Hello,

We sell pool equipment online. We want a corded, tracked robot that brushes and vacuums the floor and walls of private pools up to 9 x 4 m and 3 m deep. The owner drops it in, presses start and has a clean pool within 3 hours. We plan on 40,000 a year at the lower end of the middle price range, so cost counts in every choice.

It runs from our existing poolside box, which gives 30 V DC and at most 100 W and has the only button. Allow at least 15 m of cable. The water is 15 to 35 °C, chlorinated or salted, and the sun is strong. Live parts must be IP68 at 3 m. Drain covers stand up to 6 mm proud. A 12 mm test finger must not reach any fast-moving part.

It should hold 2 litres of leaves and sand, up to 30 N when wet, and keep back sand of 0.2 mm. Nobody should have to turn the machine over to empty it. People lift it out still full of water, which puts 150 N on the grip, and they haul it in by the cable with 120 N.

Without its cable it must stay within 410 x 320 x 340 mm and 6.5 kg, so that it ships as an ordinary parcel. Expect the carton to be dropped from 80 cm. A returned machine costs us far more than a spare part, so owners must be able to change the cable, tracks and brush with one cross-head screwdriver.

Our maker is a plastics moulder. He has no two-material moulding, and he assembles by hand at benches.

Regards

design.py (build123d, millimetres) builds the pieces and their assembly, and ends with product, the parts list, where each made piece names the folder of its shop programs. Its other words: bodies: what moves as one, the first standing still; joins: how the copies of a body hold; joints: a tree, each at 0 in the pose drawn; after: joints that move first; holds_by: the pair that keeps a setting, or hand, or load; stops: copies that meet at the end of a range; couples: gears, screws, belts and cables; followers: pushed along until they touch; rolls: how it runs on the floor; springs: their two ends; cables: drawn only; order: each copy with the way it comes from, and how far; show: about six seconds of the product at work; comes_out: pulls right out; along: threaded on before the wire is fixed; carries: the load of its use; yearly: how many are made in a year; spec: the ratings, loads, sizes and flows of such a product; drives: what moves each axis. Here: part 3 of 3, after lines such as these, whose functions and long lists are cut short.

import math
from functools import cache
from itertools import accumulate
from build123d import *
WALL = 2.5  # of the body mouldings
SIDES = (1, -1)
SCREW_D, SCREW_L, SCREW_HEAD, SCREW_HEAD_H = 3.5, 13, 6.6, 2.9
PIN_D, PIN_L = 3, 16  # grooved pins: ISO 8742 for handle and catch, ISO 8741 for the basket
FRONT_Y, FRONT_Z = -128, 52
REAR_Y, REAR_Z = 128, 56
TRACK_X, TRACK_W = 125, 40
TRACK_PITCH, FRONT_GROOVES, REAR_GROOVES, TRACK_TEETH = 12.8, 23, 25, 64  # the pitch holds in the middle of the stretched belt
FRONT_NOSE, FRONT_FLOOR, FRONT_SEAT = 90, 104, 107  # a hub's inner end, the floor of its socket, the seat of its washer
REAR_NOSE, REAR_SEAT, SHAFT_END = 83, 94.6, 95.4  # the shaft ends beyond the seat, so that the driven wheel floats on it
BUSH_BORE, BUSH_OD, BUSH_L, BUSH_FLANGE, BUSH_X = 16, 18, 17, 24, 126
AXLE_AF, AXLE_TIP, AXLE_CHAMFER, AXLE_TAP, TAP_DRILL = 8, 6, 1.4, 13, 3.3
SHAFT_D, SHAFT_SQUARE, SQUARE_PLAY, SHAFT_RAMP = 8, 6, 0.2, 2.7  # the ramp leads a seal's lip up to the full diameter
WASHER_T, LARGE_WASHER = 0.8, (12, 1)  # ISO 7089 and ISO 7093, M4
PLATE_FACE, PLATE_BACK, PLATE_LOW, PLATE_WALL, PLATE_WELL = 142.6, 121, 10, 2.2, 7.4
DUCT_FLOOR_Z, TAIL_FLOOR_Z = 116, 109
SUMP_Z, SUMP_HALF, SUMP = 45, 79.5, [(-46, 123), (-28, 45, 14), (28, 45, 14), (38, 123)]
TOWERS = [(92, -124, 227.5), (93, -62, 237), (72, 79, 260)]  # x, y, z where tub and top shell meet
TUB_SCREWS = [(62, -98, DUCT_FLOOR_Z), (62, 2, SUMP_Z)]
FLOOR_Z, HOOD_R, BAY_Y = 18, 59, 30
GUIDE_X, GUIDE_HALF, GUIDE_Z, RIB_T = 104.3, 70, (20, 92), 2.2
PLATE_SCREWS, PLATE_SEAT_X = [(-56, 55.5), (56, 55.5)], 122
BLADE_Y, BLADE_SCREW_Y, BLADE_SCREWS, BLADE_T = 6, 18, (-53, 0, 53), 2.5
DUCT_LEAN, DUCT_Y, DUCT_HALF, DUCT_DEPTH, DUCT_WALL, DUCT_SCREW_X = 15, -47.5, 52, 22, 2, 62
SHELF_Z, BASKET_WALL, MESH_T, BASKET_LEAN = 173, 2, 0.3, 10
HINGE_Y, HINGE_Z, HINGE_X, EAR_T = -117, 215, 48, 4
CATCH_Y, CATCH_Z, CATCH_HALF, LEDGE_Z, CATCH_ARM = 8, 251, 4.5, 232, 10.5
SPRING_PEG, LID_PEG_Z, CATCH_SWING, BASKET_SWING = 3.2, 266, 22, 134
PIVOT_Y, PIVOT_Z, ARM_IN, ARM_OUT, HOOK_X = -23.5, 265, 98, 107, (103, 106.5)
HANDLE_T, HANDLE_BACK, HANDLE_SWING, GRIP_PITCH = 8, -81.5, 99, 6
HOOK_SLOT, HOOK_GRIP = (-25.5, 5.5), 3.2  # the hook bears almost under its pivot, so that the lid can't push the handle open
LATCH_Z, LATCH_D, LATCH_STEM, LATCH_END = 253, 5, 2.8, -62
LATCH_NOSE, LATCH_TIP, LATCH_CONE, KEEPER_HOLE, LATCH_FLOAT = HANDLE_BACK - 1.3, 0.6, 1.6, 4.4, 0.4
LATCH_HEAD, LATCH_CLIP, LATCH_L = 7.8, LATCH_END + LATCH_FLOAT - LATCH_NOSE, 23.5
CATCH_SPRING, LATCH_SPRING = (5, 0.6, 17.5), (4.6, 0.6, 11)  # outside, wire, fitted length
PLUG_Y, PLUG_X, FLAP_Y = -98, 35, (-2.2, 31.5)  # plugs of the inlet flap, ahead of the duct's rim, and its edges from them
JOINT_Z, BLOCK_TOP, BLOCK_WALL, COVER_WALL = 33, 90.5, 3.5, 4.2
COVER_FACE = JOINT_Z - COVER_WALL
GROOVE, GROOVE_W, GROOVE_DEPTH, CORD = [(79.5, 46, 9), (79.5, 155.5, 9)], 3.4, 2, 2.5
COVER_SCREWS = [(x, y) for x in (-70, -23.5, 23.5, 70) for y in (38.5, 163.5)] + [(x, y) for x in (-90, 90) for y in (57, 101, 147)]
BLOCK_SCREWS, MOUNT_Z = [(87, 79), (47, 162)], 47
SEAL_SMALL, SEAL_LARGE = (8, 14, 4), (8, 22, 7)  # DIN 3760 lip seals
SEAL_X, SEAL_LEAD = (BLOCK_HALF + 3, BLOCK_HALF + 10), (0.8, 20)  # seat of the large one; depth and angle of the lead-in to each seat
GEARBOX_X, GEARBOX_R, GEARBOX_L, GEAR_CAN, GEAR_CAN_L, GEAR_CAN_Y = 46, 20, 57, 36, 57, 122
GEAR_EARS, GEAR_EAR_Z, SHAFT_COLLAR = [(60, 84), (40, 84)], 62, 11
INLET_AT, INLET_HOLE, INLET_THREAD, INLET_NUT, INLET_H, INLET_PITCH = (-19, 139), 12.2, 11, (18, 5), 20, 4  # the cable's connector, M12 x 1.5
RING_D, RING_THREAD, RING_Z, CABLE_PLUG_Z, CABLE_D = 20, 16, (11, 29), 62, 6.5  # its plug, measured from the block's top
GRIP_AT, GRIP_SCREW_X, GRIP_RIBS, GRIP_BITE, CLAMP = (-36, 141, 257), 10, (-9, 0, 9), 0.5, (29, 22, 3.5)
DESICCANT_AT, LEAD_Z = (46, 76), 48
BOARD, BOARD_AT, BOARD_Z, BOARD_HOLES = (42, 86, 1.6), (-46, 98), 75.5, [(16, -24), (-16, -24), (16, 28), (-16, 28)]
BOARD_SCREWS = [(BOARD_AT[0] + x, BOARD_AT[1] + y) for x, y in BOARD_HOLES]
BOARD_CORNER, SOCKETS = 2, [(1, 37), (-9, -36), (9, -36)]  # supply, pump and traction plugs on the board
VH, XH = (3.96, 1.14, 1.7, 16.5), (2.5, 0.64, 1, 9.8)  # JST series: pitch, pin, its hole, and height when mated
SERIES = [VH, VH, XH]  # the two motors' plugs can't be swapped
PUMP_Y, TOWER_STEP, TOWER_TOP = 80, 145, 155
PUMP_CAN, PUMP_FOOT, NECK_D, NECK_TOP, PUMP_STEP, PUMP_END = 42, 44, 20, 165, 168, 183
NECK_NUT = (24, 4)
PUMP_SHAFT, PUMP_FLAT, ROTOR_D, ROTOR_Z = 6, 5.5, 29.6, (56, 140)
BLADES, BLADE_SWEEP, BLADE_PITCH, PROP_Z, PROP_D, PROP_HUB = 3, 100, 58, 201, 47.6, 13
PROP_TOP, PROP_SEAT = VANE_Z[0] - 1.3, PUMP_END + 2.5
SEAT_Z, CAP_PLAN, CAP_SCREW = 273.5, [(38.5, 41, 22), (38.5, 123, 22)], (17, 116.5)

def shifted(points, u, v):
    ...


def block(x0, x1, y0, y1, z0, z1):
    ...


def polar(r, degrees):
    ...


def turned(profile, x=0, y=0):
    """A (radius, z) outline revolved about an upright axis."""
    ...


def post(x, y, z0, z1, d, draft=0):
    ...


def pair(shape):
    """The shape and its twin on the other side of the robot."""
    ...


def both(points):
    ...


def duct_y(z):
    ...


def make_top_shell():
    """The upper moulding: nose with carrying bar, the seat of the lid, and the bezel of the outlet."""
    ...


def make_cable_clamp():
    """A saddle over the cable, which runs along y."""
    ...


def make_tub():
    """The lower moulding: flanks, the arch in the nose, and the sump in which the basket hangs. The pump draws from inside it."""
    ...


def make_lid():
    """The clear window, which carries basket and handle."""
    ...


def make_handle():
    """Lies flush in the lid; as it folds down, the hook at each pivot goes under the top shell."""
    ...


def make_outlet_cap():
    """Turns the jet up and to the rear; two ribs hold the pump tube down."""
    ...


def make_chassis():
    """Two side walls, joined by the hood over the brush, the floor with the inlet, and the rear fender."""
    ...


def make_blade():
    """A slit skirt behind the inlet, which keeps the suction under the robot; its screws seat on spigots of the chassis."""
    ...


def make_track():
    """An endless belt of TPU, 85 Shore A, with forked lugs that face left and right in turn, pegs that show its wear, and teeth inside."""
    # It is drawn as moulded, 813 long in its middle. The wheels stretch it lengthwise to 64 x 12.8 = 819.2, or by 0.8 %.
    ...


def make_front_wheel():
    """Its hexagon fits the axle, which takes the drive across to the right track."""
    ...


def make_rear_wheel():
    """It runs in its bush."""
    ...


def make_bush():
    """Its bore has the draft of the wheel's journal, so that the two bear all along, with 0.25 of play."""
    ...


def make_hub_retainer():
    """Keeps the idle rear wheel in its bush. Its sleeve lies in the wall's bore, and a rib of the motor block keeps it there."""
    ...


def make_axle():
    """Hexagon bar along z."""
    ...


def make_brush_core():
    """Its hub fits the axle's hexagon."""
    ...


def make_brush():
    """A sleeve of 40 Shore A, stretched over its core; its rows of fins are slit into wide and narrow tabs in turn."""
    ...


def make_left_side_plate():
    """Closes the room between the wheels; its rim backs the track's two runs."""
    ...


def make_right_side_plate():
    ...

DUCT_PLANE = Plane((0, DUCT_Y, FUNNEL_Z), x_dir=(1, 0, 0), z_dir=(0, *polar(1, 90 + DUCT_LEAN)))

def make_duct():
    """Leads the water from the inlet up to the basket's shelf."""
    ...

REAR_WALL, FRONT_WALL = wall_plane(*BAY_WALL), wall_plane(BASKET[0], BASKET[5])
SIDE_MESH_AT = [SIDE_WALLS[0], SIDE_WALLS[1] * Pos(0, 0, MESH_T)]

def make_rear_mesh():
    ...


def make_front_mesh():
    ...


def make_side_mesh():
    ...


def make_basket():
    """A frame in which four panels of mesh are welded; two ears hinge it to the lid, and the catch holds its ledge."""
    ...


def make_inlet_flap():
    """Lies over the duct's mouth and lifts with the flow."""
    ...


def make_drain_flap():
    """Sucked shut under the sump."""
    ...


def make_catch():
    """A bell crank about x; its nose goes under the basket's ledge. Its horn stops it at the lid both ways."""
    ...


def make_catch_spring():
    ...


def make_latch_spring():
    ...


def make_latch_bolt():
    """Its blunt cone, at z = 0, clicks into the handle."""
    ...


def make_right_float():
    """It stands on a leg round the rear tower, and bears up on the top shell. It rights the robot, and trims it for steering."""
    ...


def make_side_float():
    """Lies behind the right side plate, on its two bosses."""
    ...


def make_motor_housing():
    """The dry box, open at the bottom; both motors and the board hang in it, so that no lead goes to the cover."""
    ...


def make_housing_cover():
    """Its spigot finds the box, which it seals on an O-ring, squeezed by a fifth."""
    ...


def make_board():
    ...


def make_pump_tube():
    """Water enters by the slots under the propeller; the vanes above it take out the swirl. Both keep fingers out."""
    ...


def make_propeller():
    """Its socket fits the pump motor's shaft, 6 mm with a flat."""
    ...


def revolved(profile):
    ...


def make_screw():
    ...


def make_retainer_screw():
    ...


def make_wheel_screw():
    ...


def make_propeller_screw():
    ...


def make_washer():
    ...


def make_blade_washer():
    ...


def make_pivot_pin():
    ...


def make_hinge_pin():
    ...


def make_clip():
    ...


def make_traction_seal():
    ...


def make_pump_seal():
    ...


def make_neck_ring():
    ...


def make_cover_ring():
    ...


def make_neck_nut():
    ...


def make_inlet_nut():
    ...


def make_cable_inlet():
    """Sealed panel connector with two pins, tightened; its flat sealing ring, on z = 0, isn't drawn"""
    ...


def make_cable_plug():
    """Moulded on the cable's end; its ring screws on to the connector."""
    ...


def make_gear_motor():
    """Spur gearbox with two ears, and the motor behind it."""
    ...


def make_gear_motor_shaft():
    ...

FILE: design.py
def make_pump_motor():
    """Can with two ball bearings, and the top cap with its threaded neck, O-ring groove and seal bore."""
    r, seat, bore = PUMP_CAN / 2, TOWER_TOP - BLOCK_WALL, NECK_TOP - SEAL_LEAD[0] - 2 * SEAL_SMALL[2]
    shaft, air = SHAFT_D / 2 + 0.05, ROTOR_D / 2 + 0.5
    can = [(0, PUMP_FOOT - 3), (8, PUMP_FOOT - 3), (8, PUMP_FOOT), (r, PUMP_FOOT, 2), (r, seat, 1)]
    groove = shifted([(13.7, 0), (13.7, -1.6), (11, -1.6), (11, 0)], 0, seat)
    neck = [(NECK_D / 2, seat), (NECK_D / 2, NECK_TOP - 0.7), (NECK_D / 2 - 0.7, NECK_TOP), (SEAL_SMALL[1] / 2 + 0.3, NECK_TOP),
            (SEAL_SMALL[1] / 2, NECK_TOP - SEAL_LEAD[0]), (SEAL_SMALL[1] / 2, bore)]
    inside = [(shaft, bore), (shaft, ROTOR_Z[1]), (air, ROTOR_Z[1]), (air, ROTOR_Z[0]), (shaft, ROTOR_Z[0]), (shaft, PUMP_FOOT), (0, PUMP_FOOT)]
    return revolved(can + groove + neck + inside)


def make_pump_rotor():
    r, end = SHAFT_D / 2, PUMP_SHAFT / 2
    with BuildPart() as rotor:
        add(turned([(0, PUMP_FOOT + 0.2), (r, PUMP_FOOT + 0.2), (r, PUMP_STEP - SHAFT_RAMP), (end, PUMP_STEP), (end, PUMP_END - 0.4), (end - 0.4, PUMP_END),
                    (0, PUMP_END)]))
        add(post(0, 0, ROTOR_Z[0] + 0.2, ROTOR_Z[1] - 0.2, ROTOR_D))
        add([block(PUMP_FLAT - end, r, -r, r, PUMP_STEP, PUMP_END), post(0, 0, PUMP_END - 10, PUMP_END, 3)], mode=Mode.SUBTRACT)
    return rotor.part


def socket_pins(series, high, grip=0):
    x, half = series[0] / 2, (series[1] - grip) / 2
    return pair(block(x - half, x + half, -half, half, -3.5, high))


def make_socket():
    """JST VH header, two poles, with its latch wall."""
    with BuildPart() as socket:
        add([block(-3.9, 3.9, -4.8, 3.7, 0, 3.2), block(-2.9, 2.9, 2.7, 3.7, 0, 9.4), *socket_pins(VH, 10.9)])
    return socket.part


def make_plug():
    with BuildPart() as plug:
        add([block(-3.9, 3.9, -4.8, 2.6, 3.2, VH[3]), block(-2.5, 2.5, 2.5, 4.9, 10, VH[3] - 3), block(-2.5, 2.5, 3.8, 4.9, 6, 11)])
        add(socket_pins(VH, 11.2, 0.04), mode=Mode.SUBTRACT)
    return plug.part


def make_traction_socket():
    """JST XH header, two poles, in a shroud with a slot for the plug's key."""
    with BuildPart() as socket:
        add(block(-3.7, 3.7, -3.4, 2.35, 0, 7))
        add([block(-2.9, 2.9, -2.6, 1.6, 2, 8), block(-1.7, 1.7, 1, 3, 3, 8)], mode=Mode.SUBTRACT)
        add(socket_pins(XH, 6.5))
    return socket.part

def make_traction_plug():
    with BuildPart() as plug:
        add([block(-2.85, 2.85, -2.55, 1.55, 2, XH[3]), block(-1.6, 1.6, 1, 2.3, 3.5, XH[3]), block(-3.65, 3.65, -2.55, 1.55, XH[3] - 1, XH[3])])
        add(socket_pins(XH, 6.8, 0.04), mode=Mode.SUBTRACT)
    return plug.part


def make_desiccant():
    with BuildPart() as bag:
        Box(32, 22, 7, align=(Align.CENTER, Align.CENTER, Align.MIN))
        fillet(bag.edges(), 2.5)
    return bag.part


# ---------------------------------------------------------------- assembly

FORWARD = Vector(0, FRONT_Y - REAR_Y, FRONT_Z - REAR_Z).normalized()
DOWN = Rot(180, 0, 0)


def on_axle(side, y, z, out=0):
    """z points outward on that side, x forward."""
    return Plane((side * out, y, z), x_dir=FORWARD, z_dir=(side, 0, 0)).location


FRONT, REAR = (FRONT_Y, FRONT_Z), (REAR_Y, REAR_Z)
WHEEL_SEATS = [(1, *REAR, SHAFT_END), (1, *FRONT, FRONT_SEAT), (-1, *FRONT, FRONT_SEAT)]
PUMP, BOARD_SEAT = Pos(0, PUMP_Y), Pos(*BOARD_AT, BOARD_Z) * Rot(0, 180, 0)
ON_BOARD = [BOARD_SEAT * Pos(x, y, BOARD[2]) for x, y in SOCKETS]
INLET, GRIP = Pos(*INLET_AT, BLOCK_TOP), Plane(GRIP_AT, x_dir=(1, 0, 0), z_dir=(0, 1, 0)).location
LATCH = Plane((0, LATCH_NOSE, LATCH_Z), x_dir=(0, 0, 1), z_dir=(0, 1, 0)).location

if __name__ == "__main__":
    screw, washer, bush, track = make_screw(), make_washer(), make_bush(), make_track()
    front_wheel, rear_wheel, wheel_screw = make_front_wheel(), make_rear_wheel(), make_wheel_screw()
    blade_washer, side_mesh = make_blade_washer(), make_side_mesh()
    pump_seal, socket, plug, pivot_pin, hinge_pin = make_pump_seal(), make_socket(), make_plug(), make_pivot_pin(), make_hinge_pin()
    assembly = Compound(children=[
        Location() * make_chassis(),  # Chassis-1
        Location() * make_blade(),  # Floor blade-1
        *[Pos(x, BLADE_SCREW_Y, FLOOR_Z - BLADE_T) * DOWN * blade_washer for x in BLADE_SCREWS],  # Blade washer
        *[Pos(x, BLADE_SCREW_Y, FLOOR_Z - BLADE_T - LARGE_WASHER[1]) * DOWN * screw for x in BLADE_SCREWS],  # Blade screw
        *[on_axle(side, *axle, BUSH_X) * bush for side in SIDES for axle in (FRONT, REAR)],  # Wheel bush
        *[on_axle(side, *FRONT) * front_wheel for side in SIDES],  # Front wheel
        *[on_axle(side, *REAR) * rear_wheel for side in SIDES],  # Rear wheel
        *[Pos(side * TRACK_X, 0, 0) * track for side in SIDES],  # Track
        *[on_axle(*seat) * washer for seat in [*WHEEL_SEATS, (-1, *REAR, REAR_SEAT)]],  # Wheel washer
        *[on_axle(side, y, z, out + WASHER_T) * wheel_screw for side, y, z, out in WHEEL_SEATS],  # Wheel screw, thread lock
        on_axle(-1, *REAR) * make_hub_retainer(),  # Hub retainer-1
        on_axle(-1, *REAR, REAR_SEAT + WASHER_T) * make_retainer_screw(),  # Retainer screw-1
        on_axle(1, *FRONT) * make_axle(),  # Brush axle-1
        on_axle(1, *FRONT) * make_brush_core(),  # Brush core-1
        on_axle(1, *FRONT) * make_brush(),  # Brush-1
        Plane((-GUIDE_X, 0, PLATE_SCREWS[0][1]), x_dir=(0, 1, 0), z_dir=(-1, 0, 0)).location * make_side_float(),  # Side float-1
        Location() * make_left_side_plate(),  # Left side plate-1
        Location() * make_right_side_plate(),  # Right side plate-1
        *[on_axle(side, y, z, PLATE_SEAT_X + PLATE_WALL) * screw for side in SIDES for y, z in PLATE_SCREWS],  # Plate screw
        Location() * make_motor_housing(),  # Motor housing-1
        Location() * make_gear_motor(),  # Gear motor-1
        on_axle(1, *REAR) * make_gear_motor_shaft(),  # Gear motor shaft-1
        *[Pos(x, y, GEAR_EAR_Z - 3) * DOWN * screw for x, y in GEAR_EARS],  # Motor screw
        on_axle(1, *REAR, SEAL_X[0]) * make_traction_seal(),  # Traction seal-1
        PUMP * make_pump_motor(),  # Pump motor-1
        PUMP * make_pump_rotor(),  # Pump motor rotor-1
        *[PUMP * Pos(0, 0, NECK_TOP - SEAL_LEAD[0] - k * SEAL_SMALL[2]) * pump_seal for k in (2, 1)],  # Pump seal
        PUMP * Pos(0, 0, TOWER_TOP - BLOCK_WALL - 0.8) * make_neck_ring(),  # Neck O-ring-1
        PUMP * Pos(0, 0, TOWER_TOP) * make_neck_nut(),  # Neck nut, thread lock-1
        INLET * make_cable_inlet(),  # Cable inlet-1
        INLET * Pos(0, 0, -BLOCK_WALL - INLET_NUT[1]) * make_inlet_nut(),  # Inlet nut-1
        Location() * make_housing_cover(),  # Housing cover-1
        Pos(0, 0, JOINT_Z - GROOVE_DEPTH / 2) * make_cover_ring(),  # Cover O-ring-1
        *[Pos(x, y, COVER_FACE) * DOWN * screw for x, y in COVER_SCREWS],  # Cover screw
        BOARD_SEAT * make_board(),  # Board-1
        *[Pos(x, y, BOARD_Z - BOARD[2]) * DOWN * screw for x, y in BOARD_SCREWS],  # Board screw
        ON_BOARD[0] * socket,  # Supply socket-1
        ON_BOARD[1] * socket,  # Pump socket-1
        ON_BOARD[2] * make_traction_socket(),  # Traction socket-1
        *[place * plug for place in ON_BOARD[:2]],  # Lead plug
        ON_BOARD[2] * make_traction_plug(),  # Traction plug-1
        Pos(*DESICCANT_AT, JOINT_Z) * make_desiccant(),  # Desiccant bag-1
        *[Pos(x, y, MOUNT_Z + (3 if y < 100 else WALL)) * screw for x, y in both(BLOCK_SCREWS)],  # Block screw
        Location() * make_tub(),  # Tub-1
        Pos(0, 0, SUMP_Z) * make_drain_flap(),  # Drain flap-1
        *[Pos(x, y, z + WALL) * screw for x, y, z in both(TUB_SCREWS)],  # Tub screw
        Location() * make_duct(),  # Inlet duct-1
        *[Pos(side * DUCT_SCREW_X, duct_y(DUCT_FLOOR_Z + 1), DUCT_FLOOR_Z + 2 * WALL) * screw for side in SIDES],  # Duct screw
        PUMP * make_propeller(),  # Propeller-1
        PUMP * Pos(0, 0, PROP_SEAT) * make_propeller_screw(),  # Propeller screw, thread lock-1
        PUMP * make_pump_tube(),  # Pump tube-1
        Location() * make_right_float(),  # Right float-1
        Location() * make_top_shell(),  # Top shell-1
        *[Pos(x, y, z + WALL) * screw for x, y, z in both(TOWERS)],  # Shell screw
        INLET * make_cable_plug(),  # Cable plug-1
        GRIP * make_cable_clamp(),  # Cable clamp-1
        *[GRIP * Pos(side * GRIP_SCREW_X, 0, CLAMP[2]) * screw for side in SIDES],  # Clamp screw
        Location() * make_outlet_cap(),  # Outlet cap-1
        *[Pos(x, y, SEAT_Z + WALL) * screw for x, y in both([CAP_SCREW])],  # Cap screw
        Location() * make_lid(),  # Lid-1
        Location() * make_handle(),  # Handle-1
        *[on_axle(side, PIVOT_Y, PIVOT_Z, ARM_IN - 3) * pivot_pin for side in SIDES],  # Pivot pin
        LATCH * make_latch_bolt(),  # Latch bolt-1
        LATCH * Pos(0, 0, LATCH_HEAD) * make_latch_spring(),  # Latch spring-1
        LATCH * Pos(0, 0, LATCH_CLIP) * make_clip(),  # Latch clip-1
        Pos(0, CATCH_Y, CATCH_Z) * make_catch(),  # Basket catch-1
        on_axle(1, CATCH_Y, CATCH_Z, -PIN_L / 2) * pivot_pin,  # Pivot pin-3
        Pos(0, CATCH_Y + CATCH_ARM, CATCH_Z + 1.5) * make_catch_spring(),  # Catch spring-1
        Location() * make_basket(),  # Filter basket-1
        *[on_axle(side, HINGE_Y, HINGE_Z, HINGE_X - EAR_T) * hinge_pin for side in SIDES],  # Hinge pin
        REAR_WALL.location * make_rear_mesh(),  # Rear filter mesh-1
        FRONT_WALL.location * make_front_mesh(),  # Front filter mesh-1
        *[place * side_mesh for place in SIDE_MESH_AT],  # Side filter mesh
        Pos(0, PLUG_Y, SHELF_Z + BASKET_WALL) * Rot(0, 180, 0) * make_inlet_flap(),  # Inlet flap-1
    ])


# ---------------------------------------------------------------- the product

def made(material, finish, *names, **more):
    return {name: {"folder": name.lower().replace(" ", "_"), "material": material, "finish": finish, **more} for name in names}


def copies(name, count, first=1):
    return [f"{name}-{k}" for k in range(first, first + count)]


def put(names, way=None, travel=0, **more):
    names = [names] if isinstance(names, str) else names
    return {"put": names, **({"from": way, "travel": travel} if way else {}), **more}


def thread(male, d, pitch, start, end):
    return {"male": male, "d": d, "pitch": pitch, "from": [0, 0, start], "to": [0, 0, end]}


def hinge(name, on, y, z, axis=(1, 0, 0), **more):
    return {"name": name, "type": "hinge", "on": on, "moves": name, "at": [0, y, z], "axis": list(axis), **more}


def lead(socket, side, colour, *way):
    """One core, from a pole of that plug under the board."""
    pitch, _, _, high = SERIES[socket]
    pole = (ON_BOARD[socket] * Pos(side * pitch / 2, 0, high)).position
    return {"d": 1.8, "finish": f"{colour} plastic", "through": [["frame", list(at), heading] for at, heading in ((pole, BELOW), *way)]}


def supply_lead(side, colour):
    pin, plug = (INLET * Pos(-side * INLET_PITCH / 2, 0, -INLET_THREAD - 4)).position, ON_BOARD[0].position
    return lead(0, side, colour, (((pin.X + plug.X) / 2, (pin.Y + plug.Y) / 2, LEAD_Z - 2 - 2 * side), LEFT), (pin, UP))


def pump_lead(side, colour):
    z = LEAD_Z + 1 - 2 * side
    plug = ON_BOARD[1].position
    return lead(1, side, colour, ((plug.X + 9, plug.Y, z), LEFT), ((PUMP * Pos(*polar(PUMP_CAN / 2, 225), z)).position, [1, 1, 0]))


def traction_lead(side, colour):
    x = ON_BOARD[2].position.X - side * XH[0] / 2
    return lead(2, side, colour, ((x, PUMP_Y - 8, LEAD_Z), BEHIND), ((x, BOARD_AT[1], LEAD_Z), BEHIND),
                ((GEARBOX_X - GEAR_CAN_L, GEAR_CAN_Y + 5 * side, LEAD_Z), LEFT))


GRAPHITE, SLATE, CHARCOAL, BLACK = "#55565a plastic", "#47484b plastic", "#38393c plastic", "#232325 plastic"
LIME, PALE = "#b5e61d plastic", "#b9babd plastic"
UP, BELOW, LEFT, RIGHT, AHEAD, BEHIND = [0, 0, 1], [0, 0, -1], [1, 0, 0], [-1, 0, 0], [0, -1, 0], [0, 1, 0]
A4 = {"material": "stainless steel 316", "finish": "stainless steel"}
AXLE_THREADS = [thread(False, 4, 0.7, way * FRONT_SEAT, way * (FRONT_SEAT - AXLE_TAP)) for way in SIDES]
GEAR_MOTOR = ("spur gear motor 24 V, 58:1, 49 rpm, 1.27 N m, stall 4.2 N m, stainless shaft 8 mm with square end and hard-chromed seal land, "
              "with suppression capacitors")
PUMP_MOTOR = ("brushed DC pump motor 42 mm, 24 V 2.9 A, 50 W at the shaft, 2850 rpm, 0.17 N m, with thermal cut-out and suppression capacitors, "
              "ball bearings, stainless top cap, stainless shaft with hard-chromed seal land")
SEAL = {"material": "rubber NBR", "finish": "black rubber"}
SOCKET = {"bought": "JST VH connector header B2P-VH, 2 pins, 10 A", "material": "pa6", "finish": "white plastic", "grams": 0.6}
# The 16.5 m floating cable runs on from the clamp to the poolside box; only its end in the robot is drawn, with its slack
SUPPLY_WAY = [[*GRIP_AT[:2], GRIP_AT[2] + 14], [*GRIP_AT[:2], GRIP_AT[2] - 16], [-8, 146, 198], [*INLET_AT, BLOCK_TOP + CABLE_PLUG_Z]]
WHEEL_SCREWS = copies("Wheel screw, thread lock", 3)
PLUGS = [*copies("Lead plug", 2), "Traction plug-1"]
LIFTED = {"handle": 90, "lid": 240}
TRAVEL = round(REAR_GROOVES * TRACK_PITCH)

product = {
    "name": "Tracked pool cleaning robot",
    "yearly": 40000,
    "pieces": {
        **made("PP-GF30", BLACK, "Chassis", "Brush core", "Cable clamp"),
        **made("PP", GRAPHITE, "Filter basket"),
        **made("PP", CHARCOAL, "Inlet duct"),
        **made("PP-GF30", SLATE, "Front wheel"),
        **made("PBT-GF30", SLATE, "Rear wheel"),
        **made("ASA", GRAPHITE, "Tub", "Top shell"),
        **made("ASA", CHARCOAL, "Handle"),
        **made("ASA", LIME, "Outlet cap"),
        **made("ASA", PALE, "Left side plate", "Right side plate"),
        **made("PC", "clear", "Lid"),
        **made("ABS", CHARCOAL, "Pump tube"),
        **made("acetal (POM)", CHARCOAL, "Wheel bush", "Hub retainer", "Basket catch"),
        **made("PBT-GF30", BLACK, "Motor housing", "Housing cover"),
        **made("PA6-GF30", BLACK, "Propeller"),
        **made("TPE", LIME, "Brush"),
        **made("TPE", PALE, "Floor blade"),
        **made("TPU", "black rubber", "Track"),
        **made("rubber EPDM", "black rubber", "Inlet flap", "Drain flap"),
        **made("foam", "dark grey foam", "Right float", "Side float"),  # closed-cell EPP, 60 g a litre
        **made("fabric", "dark grey", "Rear filter mesh", "Front filter mesh", "Side filter mesh"),  # polyester, 100 um
        **made("FR4", "green", "Board"),
        **made("stainless steel 304", "stainless steel", "Latch spring", "Catch spring"),
        **made("stainless steel 316", "stainless steel", "Latch bolt"),
        **made("stainless steel 316", "stainless steel", "Brush axle", threads=AXLE_THREADS),
        **{f"{use} screw": {"bought": f"TAPPING {SCREW_D}x{SCREW_L}", **A4}
           for use in ("Blade", "Plate", "Motor", "Cover", "Board", "Block", "Tub", "Duct", "Shell", "Clamp", "Cap")},
        "Retainer screw": {"bought": f"TAPPING 2.9x{SCREW_L}", **A4},
        "Wheel screw, thread lock": {"bought": "ISO7045 M4x12", **A4},
        "Propeller screw, thread lock": {"bought": "ISO7045 M3x10", **A4},
        "Wheel washer": {"bought": "ISO7089 M4", **A4},
        "Blade washer": {"bought": "large washer 4.3 x 12 x 1, ISO 7093", "grams": 0.8, **A4},
        "Pivot pin": {"bought": f"centre-grooved pin {PIN_D} x {PIN_L}, ISO 8742", "grams": 0.9, **A4},
        "Hinge pin": {"bought": f"half-length reverse-taper grooved pin {PIN_D} x {PIN_L // 2}, ISO 8741", "grams": 0.4, **A4},
        "Latch clip": {"bought": "DIN6799 2.3", **A4},
        "Gear motor": {"bought": GEAR_MOTOR, "material": "steel", "finish": "zinc steel", "grams": 360},
        "Gear motor shaft": {"bought": GEAR_MOTOR, "grams": 13, "threads": [thread(False, 4, 0.7, SHAFT_END, SHAFT_END - AXLE_TAP)], **A4},
        "Pump motor": {"bought": PUMP_MOTOR, "material": "stainless steel", "finish": "stainless steel", "grams": 330,
                       "threads": [thread(True, NECK_D, 1.5, TOWER_TOP - BLOCK_WALL, NECK_TOP)]},
        "Pump motor rotor": {"bought": PUMP_MOTOR, "grams": 230, "threads": [thread(False, 3, 0.5, PUMP_END, PUMP_END - 10)], **A4},
        "Traction seal": {"bought": "rotary shaft seal 8 x 22 x 7, twin lip, nbr, stainless spring, packed with grease", "grams": 5, **SEAL},
        "Pump seal": {"bought": "rotary shaft seal 8 x 14 x 4, twin lip, nbr, stainless spring, packed with grease", "grams": 1, **SEAL},
        "Neck O-ring": {"bought": "ORING 22x2", "material": "rubber EPDM"},
        "Cover O-ring": {"bought": "O-ring 164 x 2.5 EPDM, laid in its groove", "material": "rubber EPDM", "finish": "black rubber", "grams": 3},
        "Neck nut, thread lock": {"bought": "locknut M20 x 1.5, stainless", "grams": 5, "threads": [thread(False, NECK_D, 1.5, 0, NECK_NUT[1])], **A4},
        "Cable inlet": {"bought": "sealed panel connector, 2 pins, 13 A, keyed, M12 x 1.5 stem, nylon, IP68, 5 bar", "material": "pa6",
                        "finish": "black plastic", "grams": 7,
                        "threads": [thread(True, 12, 1.5, 0, -INLET_THREAD), thread(True, RING_THREAD, 1, RING_Z[0] - 2, INLET_H)]},
        "Inlet nut": {"bought": "locknut M12 x 1.5, nylon", "material": "pa6", "finish": "black plastic", "grams": 1,
                      "threads": [thread(False, 12, 1.5, 0, INLET_NUT[1])]},
        "Cable plug": {"bought": "sealed connector plug with screw ring, 2 pins, 13 A, keyed, moulded on the floating cable, IP68, 5 bar",
                       "material": "pa6", "finish": "black plastic", "grams": 11, "threads": [thread(False, RING_THREAD, 1, RING_Z[0], INLET_H)]},
        "Supply socket": SOCKET, "Pump socket": SOCKET,
        "Traction socket": {"bought": "JST XH connector header B2B-XH-A, 2 pins, 3 A", "material": "pa6", "finish": "white plastic", "grams": 0.3},
        "Traction plug": {"bought": "JST XH connector plug XHP-2, 2 pins, 3 A, keyed", "material": "pa6", "finish": "white plastic", "grams": 0.3},
        "Lead plug": {"bought": "JST VH connector plug VHR-2N, 2 pins, 10 A, latched", "material": "pa6", "finish": "white plastic", "grams": 1},
        "Desiccant bag": {"bought": "self-adhesive silica gel bag 5 g", "material": "card", "finish": "white", "grams": 5},
    },
    "bodies": {
        "frame": ["Chassis-1"],
        "left rear wheel": ["Rear wheel-1", "Gear motor shaft-1", "Wheel washer-1", WHEEL_SCREWS[0]],
        "brush": [*copies("Front wheel", 2), "Brush axle-1", "Brush core-1", "Brush-1", *copies("Wheel washer", 2, 2), *WHEEL_SCREWS[1:]],
        "right rear wheel": ["Rear wheel-2", "Hub retainer-1", "Wheel washer-4", "Retainer screw-1"],
        "propeller": ["Propeller-1", "Pump motor rotor-1", "Propeller screw, thread lock-1"],
        "lid": ["Lid-1", "Latch spring-1", "Catch spring-1"],
        "handle": ["Handle-1", *copies("Pivot pin", 2)],
        "latch": ["Latch bolt-1", "Latch clip-1"],
        "catch": ["Basket catch-1", "Pivot pin-3"],
        "basket": ["Filter basket-1", *copies("Hinge pin", 2), "Rear filter mesh-1", "Front filter mesh-1", *copies("Side filter mesh", 2),
                   "Inlet flap-1"],
    },
    "joins": [
        *[[bush, "Chassis-1", "press"] for bush in copies("Wheel bush", 4)],
        ["Traction seal-1", "Motor housing-1", "press"], *[[seal, "Pump motor-1", "press"] for seal in copies("Pump seal", 2)],
        ["Brush-1", "Brush core-1", "snap"],
        *[[f"{use} socket-1", "Board-1", "solder"] for use in ("Supply", "Pump", "Traction")],
        # The plugs also latch on their sockets
        *[[plug, f"{use} socket-1", "press"] for plug, use in zip(PLUGS, ("Supply", "Pump", "Traction"))],
        ["Desiccant bag-1", "Housing cover-1", "glue"], ["Drain flap-1", "Tub-1", "snap"], ["Inlet flap-1", "Filter basket-1", "snap"],
        *[[pin, "Handle-1", "press"] for pin in copies("Pivot pin", 2)], ["Pivot pin-3", "Basket catch-1", "press"],
        *[[pin, "Filter basket-1", "press"] for pin in copies("Hinge pin", 2)],
        *[["Filter basket-1", mesh, "weld"] for mesh in ("Rear filter mesh-1", "Front filter mesh-1", *copies("Side filter mesh", 2))],
    ],
    "joints": [
        hinge("left rear wheel", "frame", *REAR, at=[TRACK_X, *REAR]), hinge("brush", "frame", *FRONT),
        hinge("right rear wheel", "frame", *REAR, at=[-TRACK_X, *REAR]),
        hinge("propeller", "frame", PUMP_Y, PROP_Z, UP),
        # A hand holds lid and handle only when they are up; down, the latch bolt holds the handle, and its hooks the lid
        {"name": "lid", "type": "slide", "on": "frame", "moves": "lid", "at": [0, -50, 250], "axis": UP, "range": [0, LIFTED["lid"]],
         "comes_out": True, "holds_by": "hand", "after": {"handle": LIFTED["handle"]}},
        hinge("handle", "lid", PIVOT_Y, PIVOT_Z, RIGHT, range=[0, HANDLE_SWING], holds_by="hand"),
        {"name": "latch", "type": "slide", "on": "lid", "moves": "latch", "at": [0, LATCH_NOSE, LATCH_Z], "axis": BEHIND, "range": [-LATCH_FLOAT, 2]},
        hinge("catch", "lid", CATCH_Y, CATCH_Z, range=[0, CATCH_SWING], after=LIFTED),
        hinge("basket", "lid", HINGE_Y, HINGE_Z, RIGHT, range=[0, BASKET_SWING], after={**LIFTED, "catch": CATCH_SWING},
              holds_by=["Basket catch-1", "Filter basket-1"]),
    ],
    "couples": [
        {"follows": "brush", "drive": "left rear wheel", "between": ["Front wheel-1", "Rear wheel-1"], "belt": "Track-1"},
        {"follows": "right rear wheel", "drive": "brush", "between": ["Rear wheel-2", "Front wheel-2"], "belt": "Track-2"},
    ],
    "stops": [{"joint": "catch", "at": end, "between": ["Basket catch-1", "Lid-1"]} for end in (0, CATCH_SWING)],
    "followers": [{"joint": "latch", "between": ["Latch bolt-1", "Handle-1"], "toward": -1}],
    "springs": [
        {"copy": "Latch spring-1", "from": ["latch", [0, LATCH_NOSE + LATCH_HEAD, LATCH_Z]],
         "to": ["lid", [0, LATCH_NOSE + LATCH_HEAD + LATCH_SPRING[2], LATCH_Z]]},
        {"copy": "Catch spring-1", "from": ["catch", [0, CATCH_Y + CATCH_ARM, CATCH_Z + 1.5]],
         "to": ["lid", [0, CATCH_Y + CATCH_ARM, CATCH_Z + 1.5 + CATCH_SPRING[2]]]},
    ],
    # Steering. One motor drives both tracks; the controller steers with the pump, and the floats' trim does the rest. In water the robot
    # weighs 4 N, and that stands over the left track. With the pump on, jet and suction press both tracks down and it runs straight.
    # With the pump stopped, the right track grips no more: the left one pushes with 2 N, 125 beside the drag of water and cable, and swings
    # the robot right going forward and left in reverse, by 90 degrees in about 5 s and for as long as the pump stays off.
    # To back straight, it runs at two thirds of its speed with the pump throttled, so that the jet's 1.8 N and the drag stay under the grip.
    # The gear motor's peak is its stall torque; the bridge U3 holds it to 1 A, which is 2.3 N m. The pump's peak is its start, 5.9 A at a low duty.
    "drives": [
        {"joint": "left rear wheel", "by": ["Gear motor-1", "Gear motor shaft-1"], "rated": 1.27, "peak": 4.2, "speed": 294},
        {"joint": "propeller", "by": ["Pump motor-1", "Pump motor rotor-1"], "rated": 0.17, "peak": 0.4, "speed": 17100},
    ],
    "rolls": {"along": AHEAD, "wheels": []},  # no wheel touches the floor: it runs on its tracks, TRAVEL for each turn
    # Supply: 30 V DC from the poolside box, which trips above 3.3 A, has the stop button and cuts the whole rail; 2 x 1.0 mm2 floating cable,
    # sealed connector, and a lead to J1. 30 V rail, behind fuse F1 (4 A, for a wrong supply) and diode D1 (5 A): pump motor, 2.9 A and with
    # its own thermal cut-out, by MOSFET Q1 and J2; gear motor, 0.6 A and 1 A at its limit, by H-bridge U3 and J3. Both run at 80 % duty, which
    # is 24 V, and draw 2.8 A from the rail. 5 V rail, 10 mA, from U1: controller U2, which reads both shunts. There is no brake or encoder.
    "cables": [
        {"d": CABLE_D, "finish": "grey rubber", "through": [["frame", at, BELOW] for at in SUPPLY_WAY]},
        *[supply_lead(side, colour) for side, colour in zip(SIDES, ("black", "brown"))],
        *[pump_lead(side, colour) for side, colour in zip(SIDES, ("red", "black"))],
        *[traction_lead(side, colour) for side, colour in zip(SIDES, ("blue", "white"))],
    ],
    "order": [
        put("Chassis-1"), put("Floor blade-1", BELOW, 10), put(copies("Blade washer", 3), BELOW, 20), put(copies("Blade screw", 3), BELOW, 30),
        put(copies("Wheel bush", 2), LEFT, 20), put(copies("Wheel bush", 2, 3), RIGHT, 20),
        put("Hub retainer-1", path=[[12, 0, 0], [0, 0, -80]]),
        {"group": "motor block", "steps": [
            put("Motor housing-1"), put("Cable inlet-1", UP, 20), put("Inlet nut-1", BELOW, 60), put("Traction seal-1", LEFT, 25),
            put(["Gear motor-1", "Gear motor shaft-1"], path=[[-26, 0, 0], [0, 0, -50]]), put(copies("Motor screw", 2), BELOW, 45),
            {"group": "pump motor", "steps": [put(["Pump motor-1", "Pump motor rotor-1"]), put("Pump seal-1", UP, 30), put("Pump seal-2", UP, 30),
                                              put("Neck O-ring-1", UP, 40)]},
            put("@pump motor", BELOW, 155), put("Neck nut, thread lock-1", UP, 30),
            {"group": "board", "steps": [put("Board-1"), put(["Supply socket-1", "Pump socket-1", "Traction socket-1"], BELOW, 5)]},
            put("@board", BELOW, 50), put(copies("Board screw", 4), BELOW, 60), put(PLUGS, BELOW, 45),
            {"group": "cover", "steps": [put("Housing cover-1"), put(["Desiccant bag-1", "Cover O-ring-1"], UP, 12)]},
            put("@cover", BELOW, 35), put(copies("Cover screw", 14), BELOW, 20)]},
        put("@motor block", BELOW, 170), put(copies("Block screw", 4), UP, 75),
        {"group": "roller", "steps": [put("Brush core-1"), put("Brush-1", LEFT, 185)]},
        {"group": "axle", "steps": [put("Brush axle-1"), put("Front wheel-2", RIGHT, 25), put("Wheel washer-3", RIGHT, 50), put(WHEEL_SCREWS[2], RIGHT, 60)]},
        put("@roller", BELOW, 115), put("@axle", RIGHT, 240),
        put(["Front wheel-1", "Rear wheel-1"], LEFT, 50), put(copies("Wheel washer", 2), LEFT, 55), put(WHEEL_SCREWS[:2], LEFT, 65),
        put("Rear wheel-2", RIGHT, 50), put("Wheel washer-4", RIGHT, 55), put("Retainer screw-1", RIGHT, 65),
        put("Track-1", LEFT, 45), put("Track-2", RIGHT, 45), put("Side float-1", RIGHT, 45),
        put("Left side plate-1", LEFT, 30), put(copies("Plate screw", 2), LEFT, 35), put("Right side plate-1", RIGHT, 30),
        put(copies("Plate screw", 2, 3), RIGHT, 35),
        {"group": "tub", "steps": [put("Tub-1"), put("Drain flap-1", BELOW, 10)]}, put("@tub", UP, 145), put(copies("Tub screw", 4), UP, 210),
        put("Inlet duct-1", list(DUCT_PLANE.z_dir), 210), put(copies("Duct screw", 2), UP, 135),
        put("Propeller-1", UP, 75), put("Propeller screw, thread lock-1", UP, 75), put("Right float-1", UP, 160),
        put("Top shell-1", UP, 160), put(copies("Shell screw", 6), UP, 100), put("Pump tube-1", UP, 145),
        put("Outlet cap-1", UP, 15), put(copies("Cap screw", 2), UP, 40),
        {"group": "filter", "steps": [
            put("Lid-1"), put("Latch spring-1", AHEAD, 90), put("Latch bolt-1", AHEAD, 100), put("Latch clip-1", BELOW, 45),
            {"group": "basket", "steps": [
                put("Filter basket-1"), put("Rear filter mesh-1", [0, -0.14, 1], 200), put("Front filter mesh-1", [0, -0.2, 1], 200),
                put(copies("Side filter mesh", 2), UP, 200), put("Inlet flap-1", UP, 90)]},
            put("@basket", BELOW, 50), put("Hinge pin-1", LEFT, 75), put("Hinge pin-2", RIGHT, 75),
            put("Catch spring-1", path=[[0, 0, -13], [0, 90, 0]]),
            put("Basket catch-1", path=[[0, 0, -6], [0, 8, 0], [0, 0, -6], [0, 90, 0]], turn={"at": [0, CATCH_Y, CATCH_Z], "axis": LEFT, "angle": CATCH_SWING}),
            put("Pivot pin-3", path=[[20, 0, 0], [0, 0, -6], [0, 90, 0]])]},
        put("@filter", UP, 250),
        put("Handle-1", path=[[0, -HOOK_GRIP - 0.2, 0], [0, 0, 10], [0, -3, 0], [0, 0, 40]]),
        put("Pivot pin-1", LEFT, 25), put("Pivot pin-2", RIGHT, 25),
        put("Cable plug-1", path=[[0, 0, 22], [0, 50, 0]]), put("Cable clamp-1", BEHIND, 30), put(copies("Clamp screw", 2), BEHIND, 35),
    ],
    "show": [
        {"move": {"left rear wheel": 360, "roll": TRAVEL, "propeller": 2160}, "seconds": 2, "steady": True},
        {"move": {"left rear wheel": 0, "roll": 0, "propeller": 4320}, "seconds": 2, "steady": True},
        {"move": {"handle": LIFTED["handle"]}, "seconds": 0.7}, {"move": {"lid": LIFTED["lid"]}, "seconds": 1.2},
        {"move": {"lid": 0}, "seconds": 1}, {"move": {"handle": 0}, "seconds": 0.6},
    ],
    "carries": [{"on": ["Filter basket-1"], "newtons": 30}],  # wet sand and leaves
    # IP68 holds for the motor block alone: the rest floods. The flow has no one bore: it divides among slots and vanes
    "spec": {"size": [290, 370, 300], "grams": 5500, "volts": 30, "watts": 100, "ip": 68, "depth_m": 3, "celsius": [15, 35], "ambient": 35,
             "flows": [{"of": "water", "bar": 0.05, "in": [0, -44, FLOOR_Z + 4], "out": [0, 88, 286], "bore": 6}],
             "loads": [{"on": "Top shell-1", "newtons": 150, "way": UP, "at": [0, -160, 195]},  # lifted out of the pool, full of water
                       {"on": "Cable clamp-1", "newtons": 120, "way": UP, "at": list(GRIP_AT)},  # hauled up by its cable
                       {"on": "Cable clamp-1", "newtons": 120, "way": [0, 1, 1], "at": SUPPLY_WAY[0]}]},  # and hauled in from the side of the pool
}
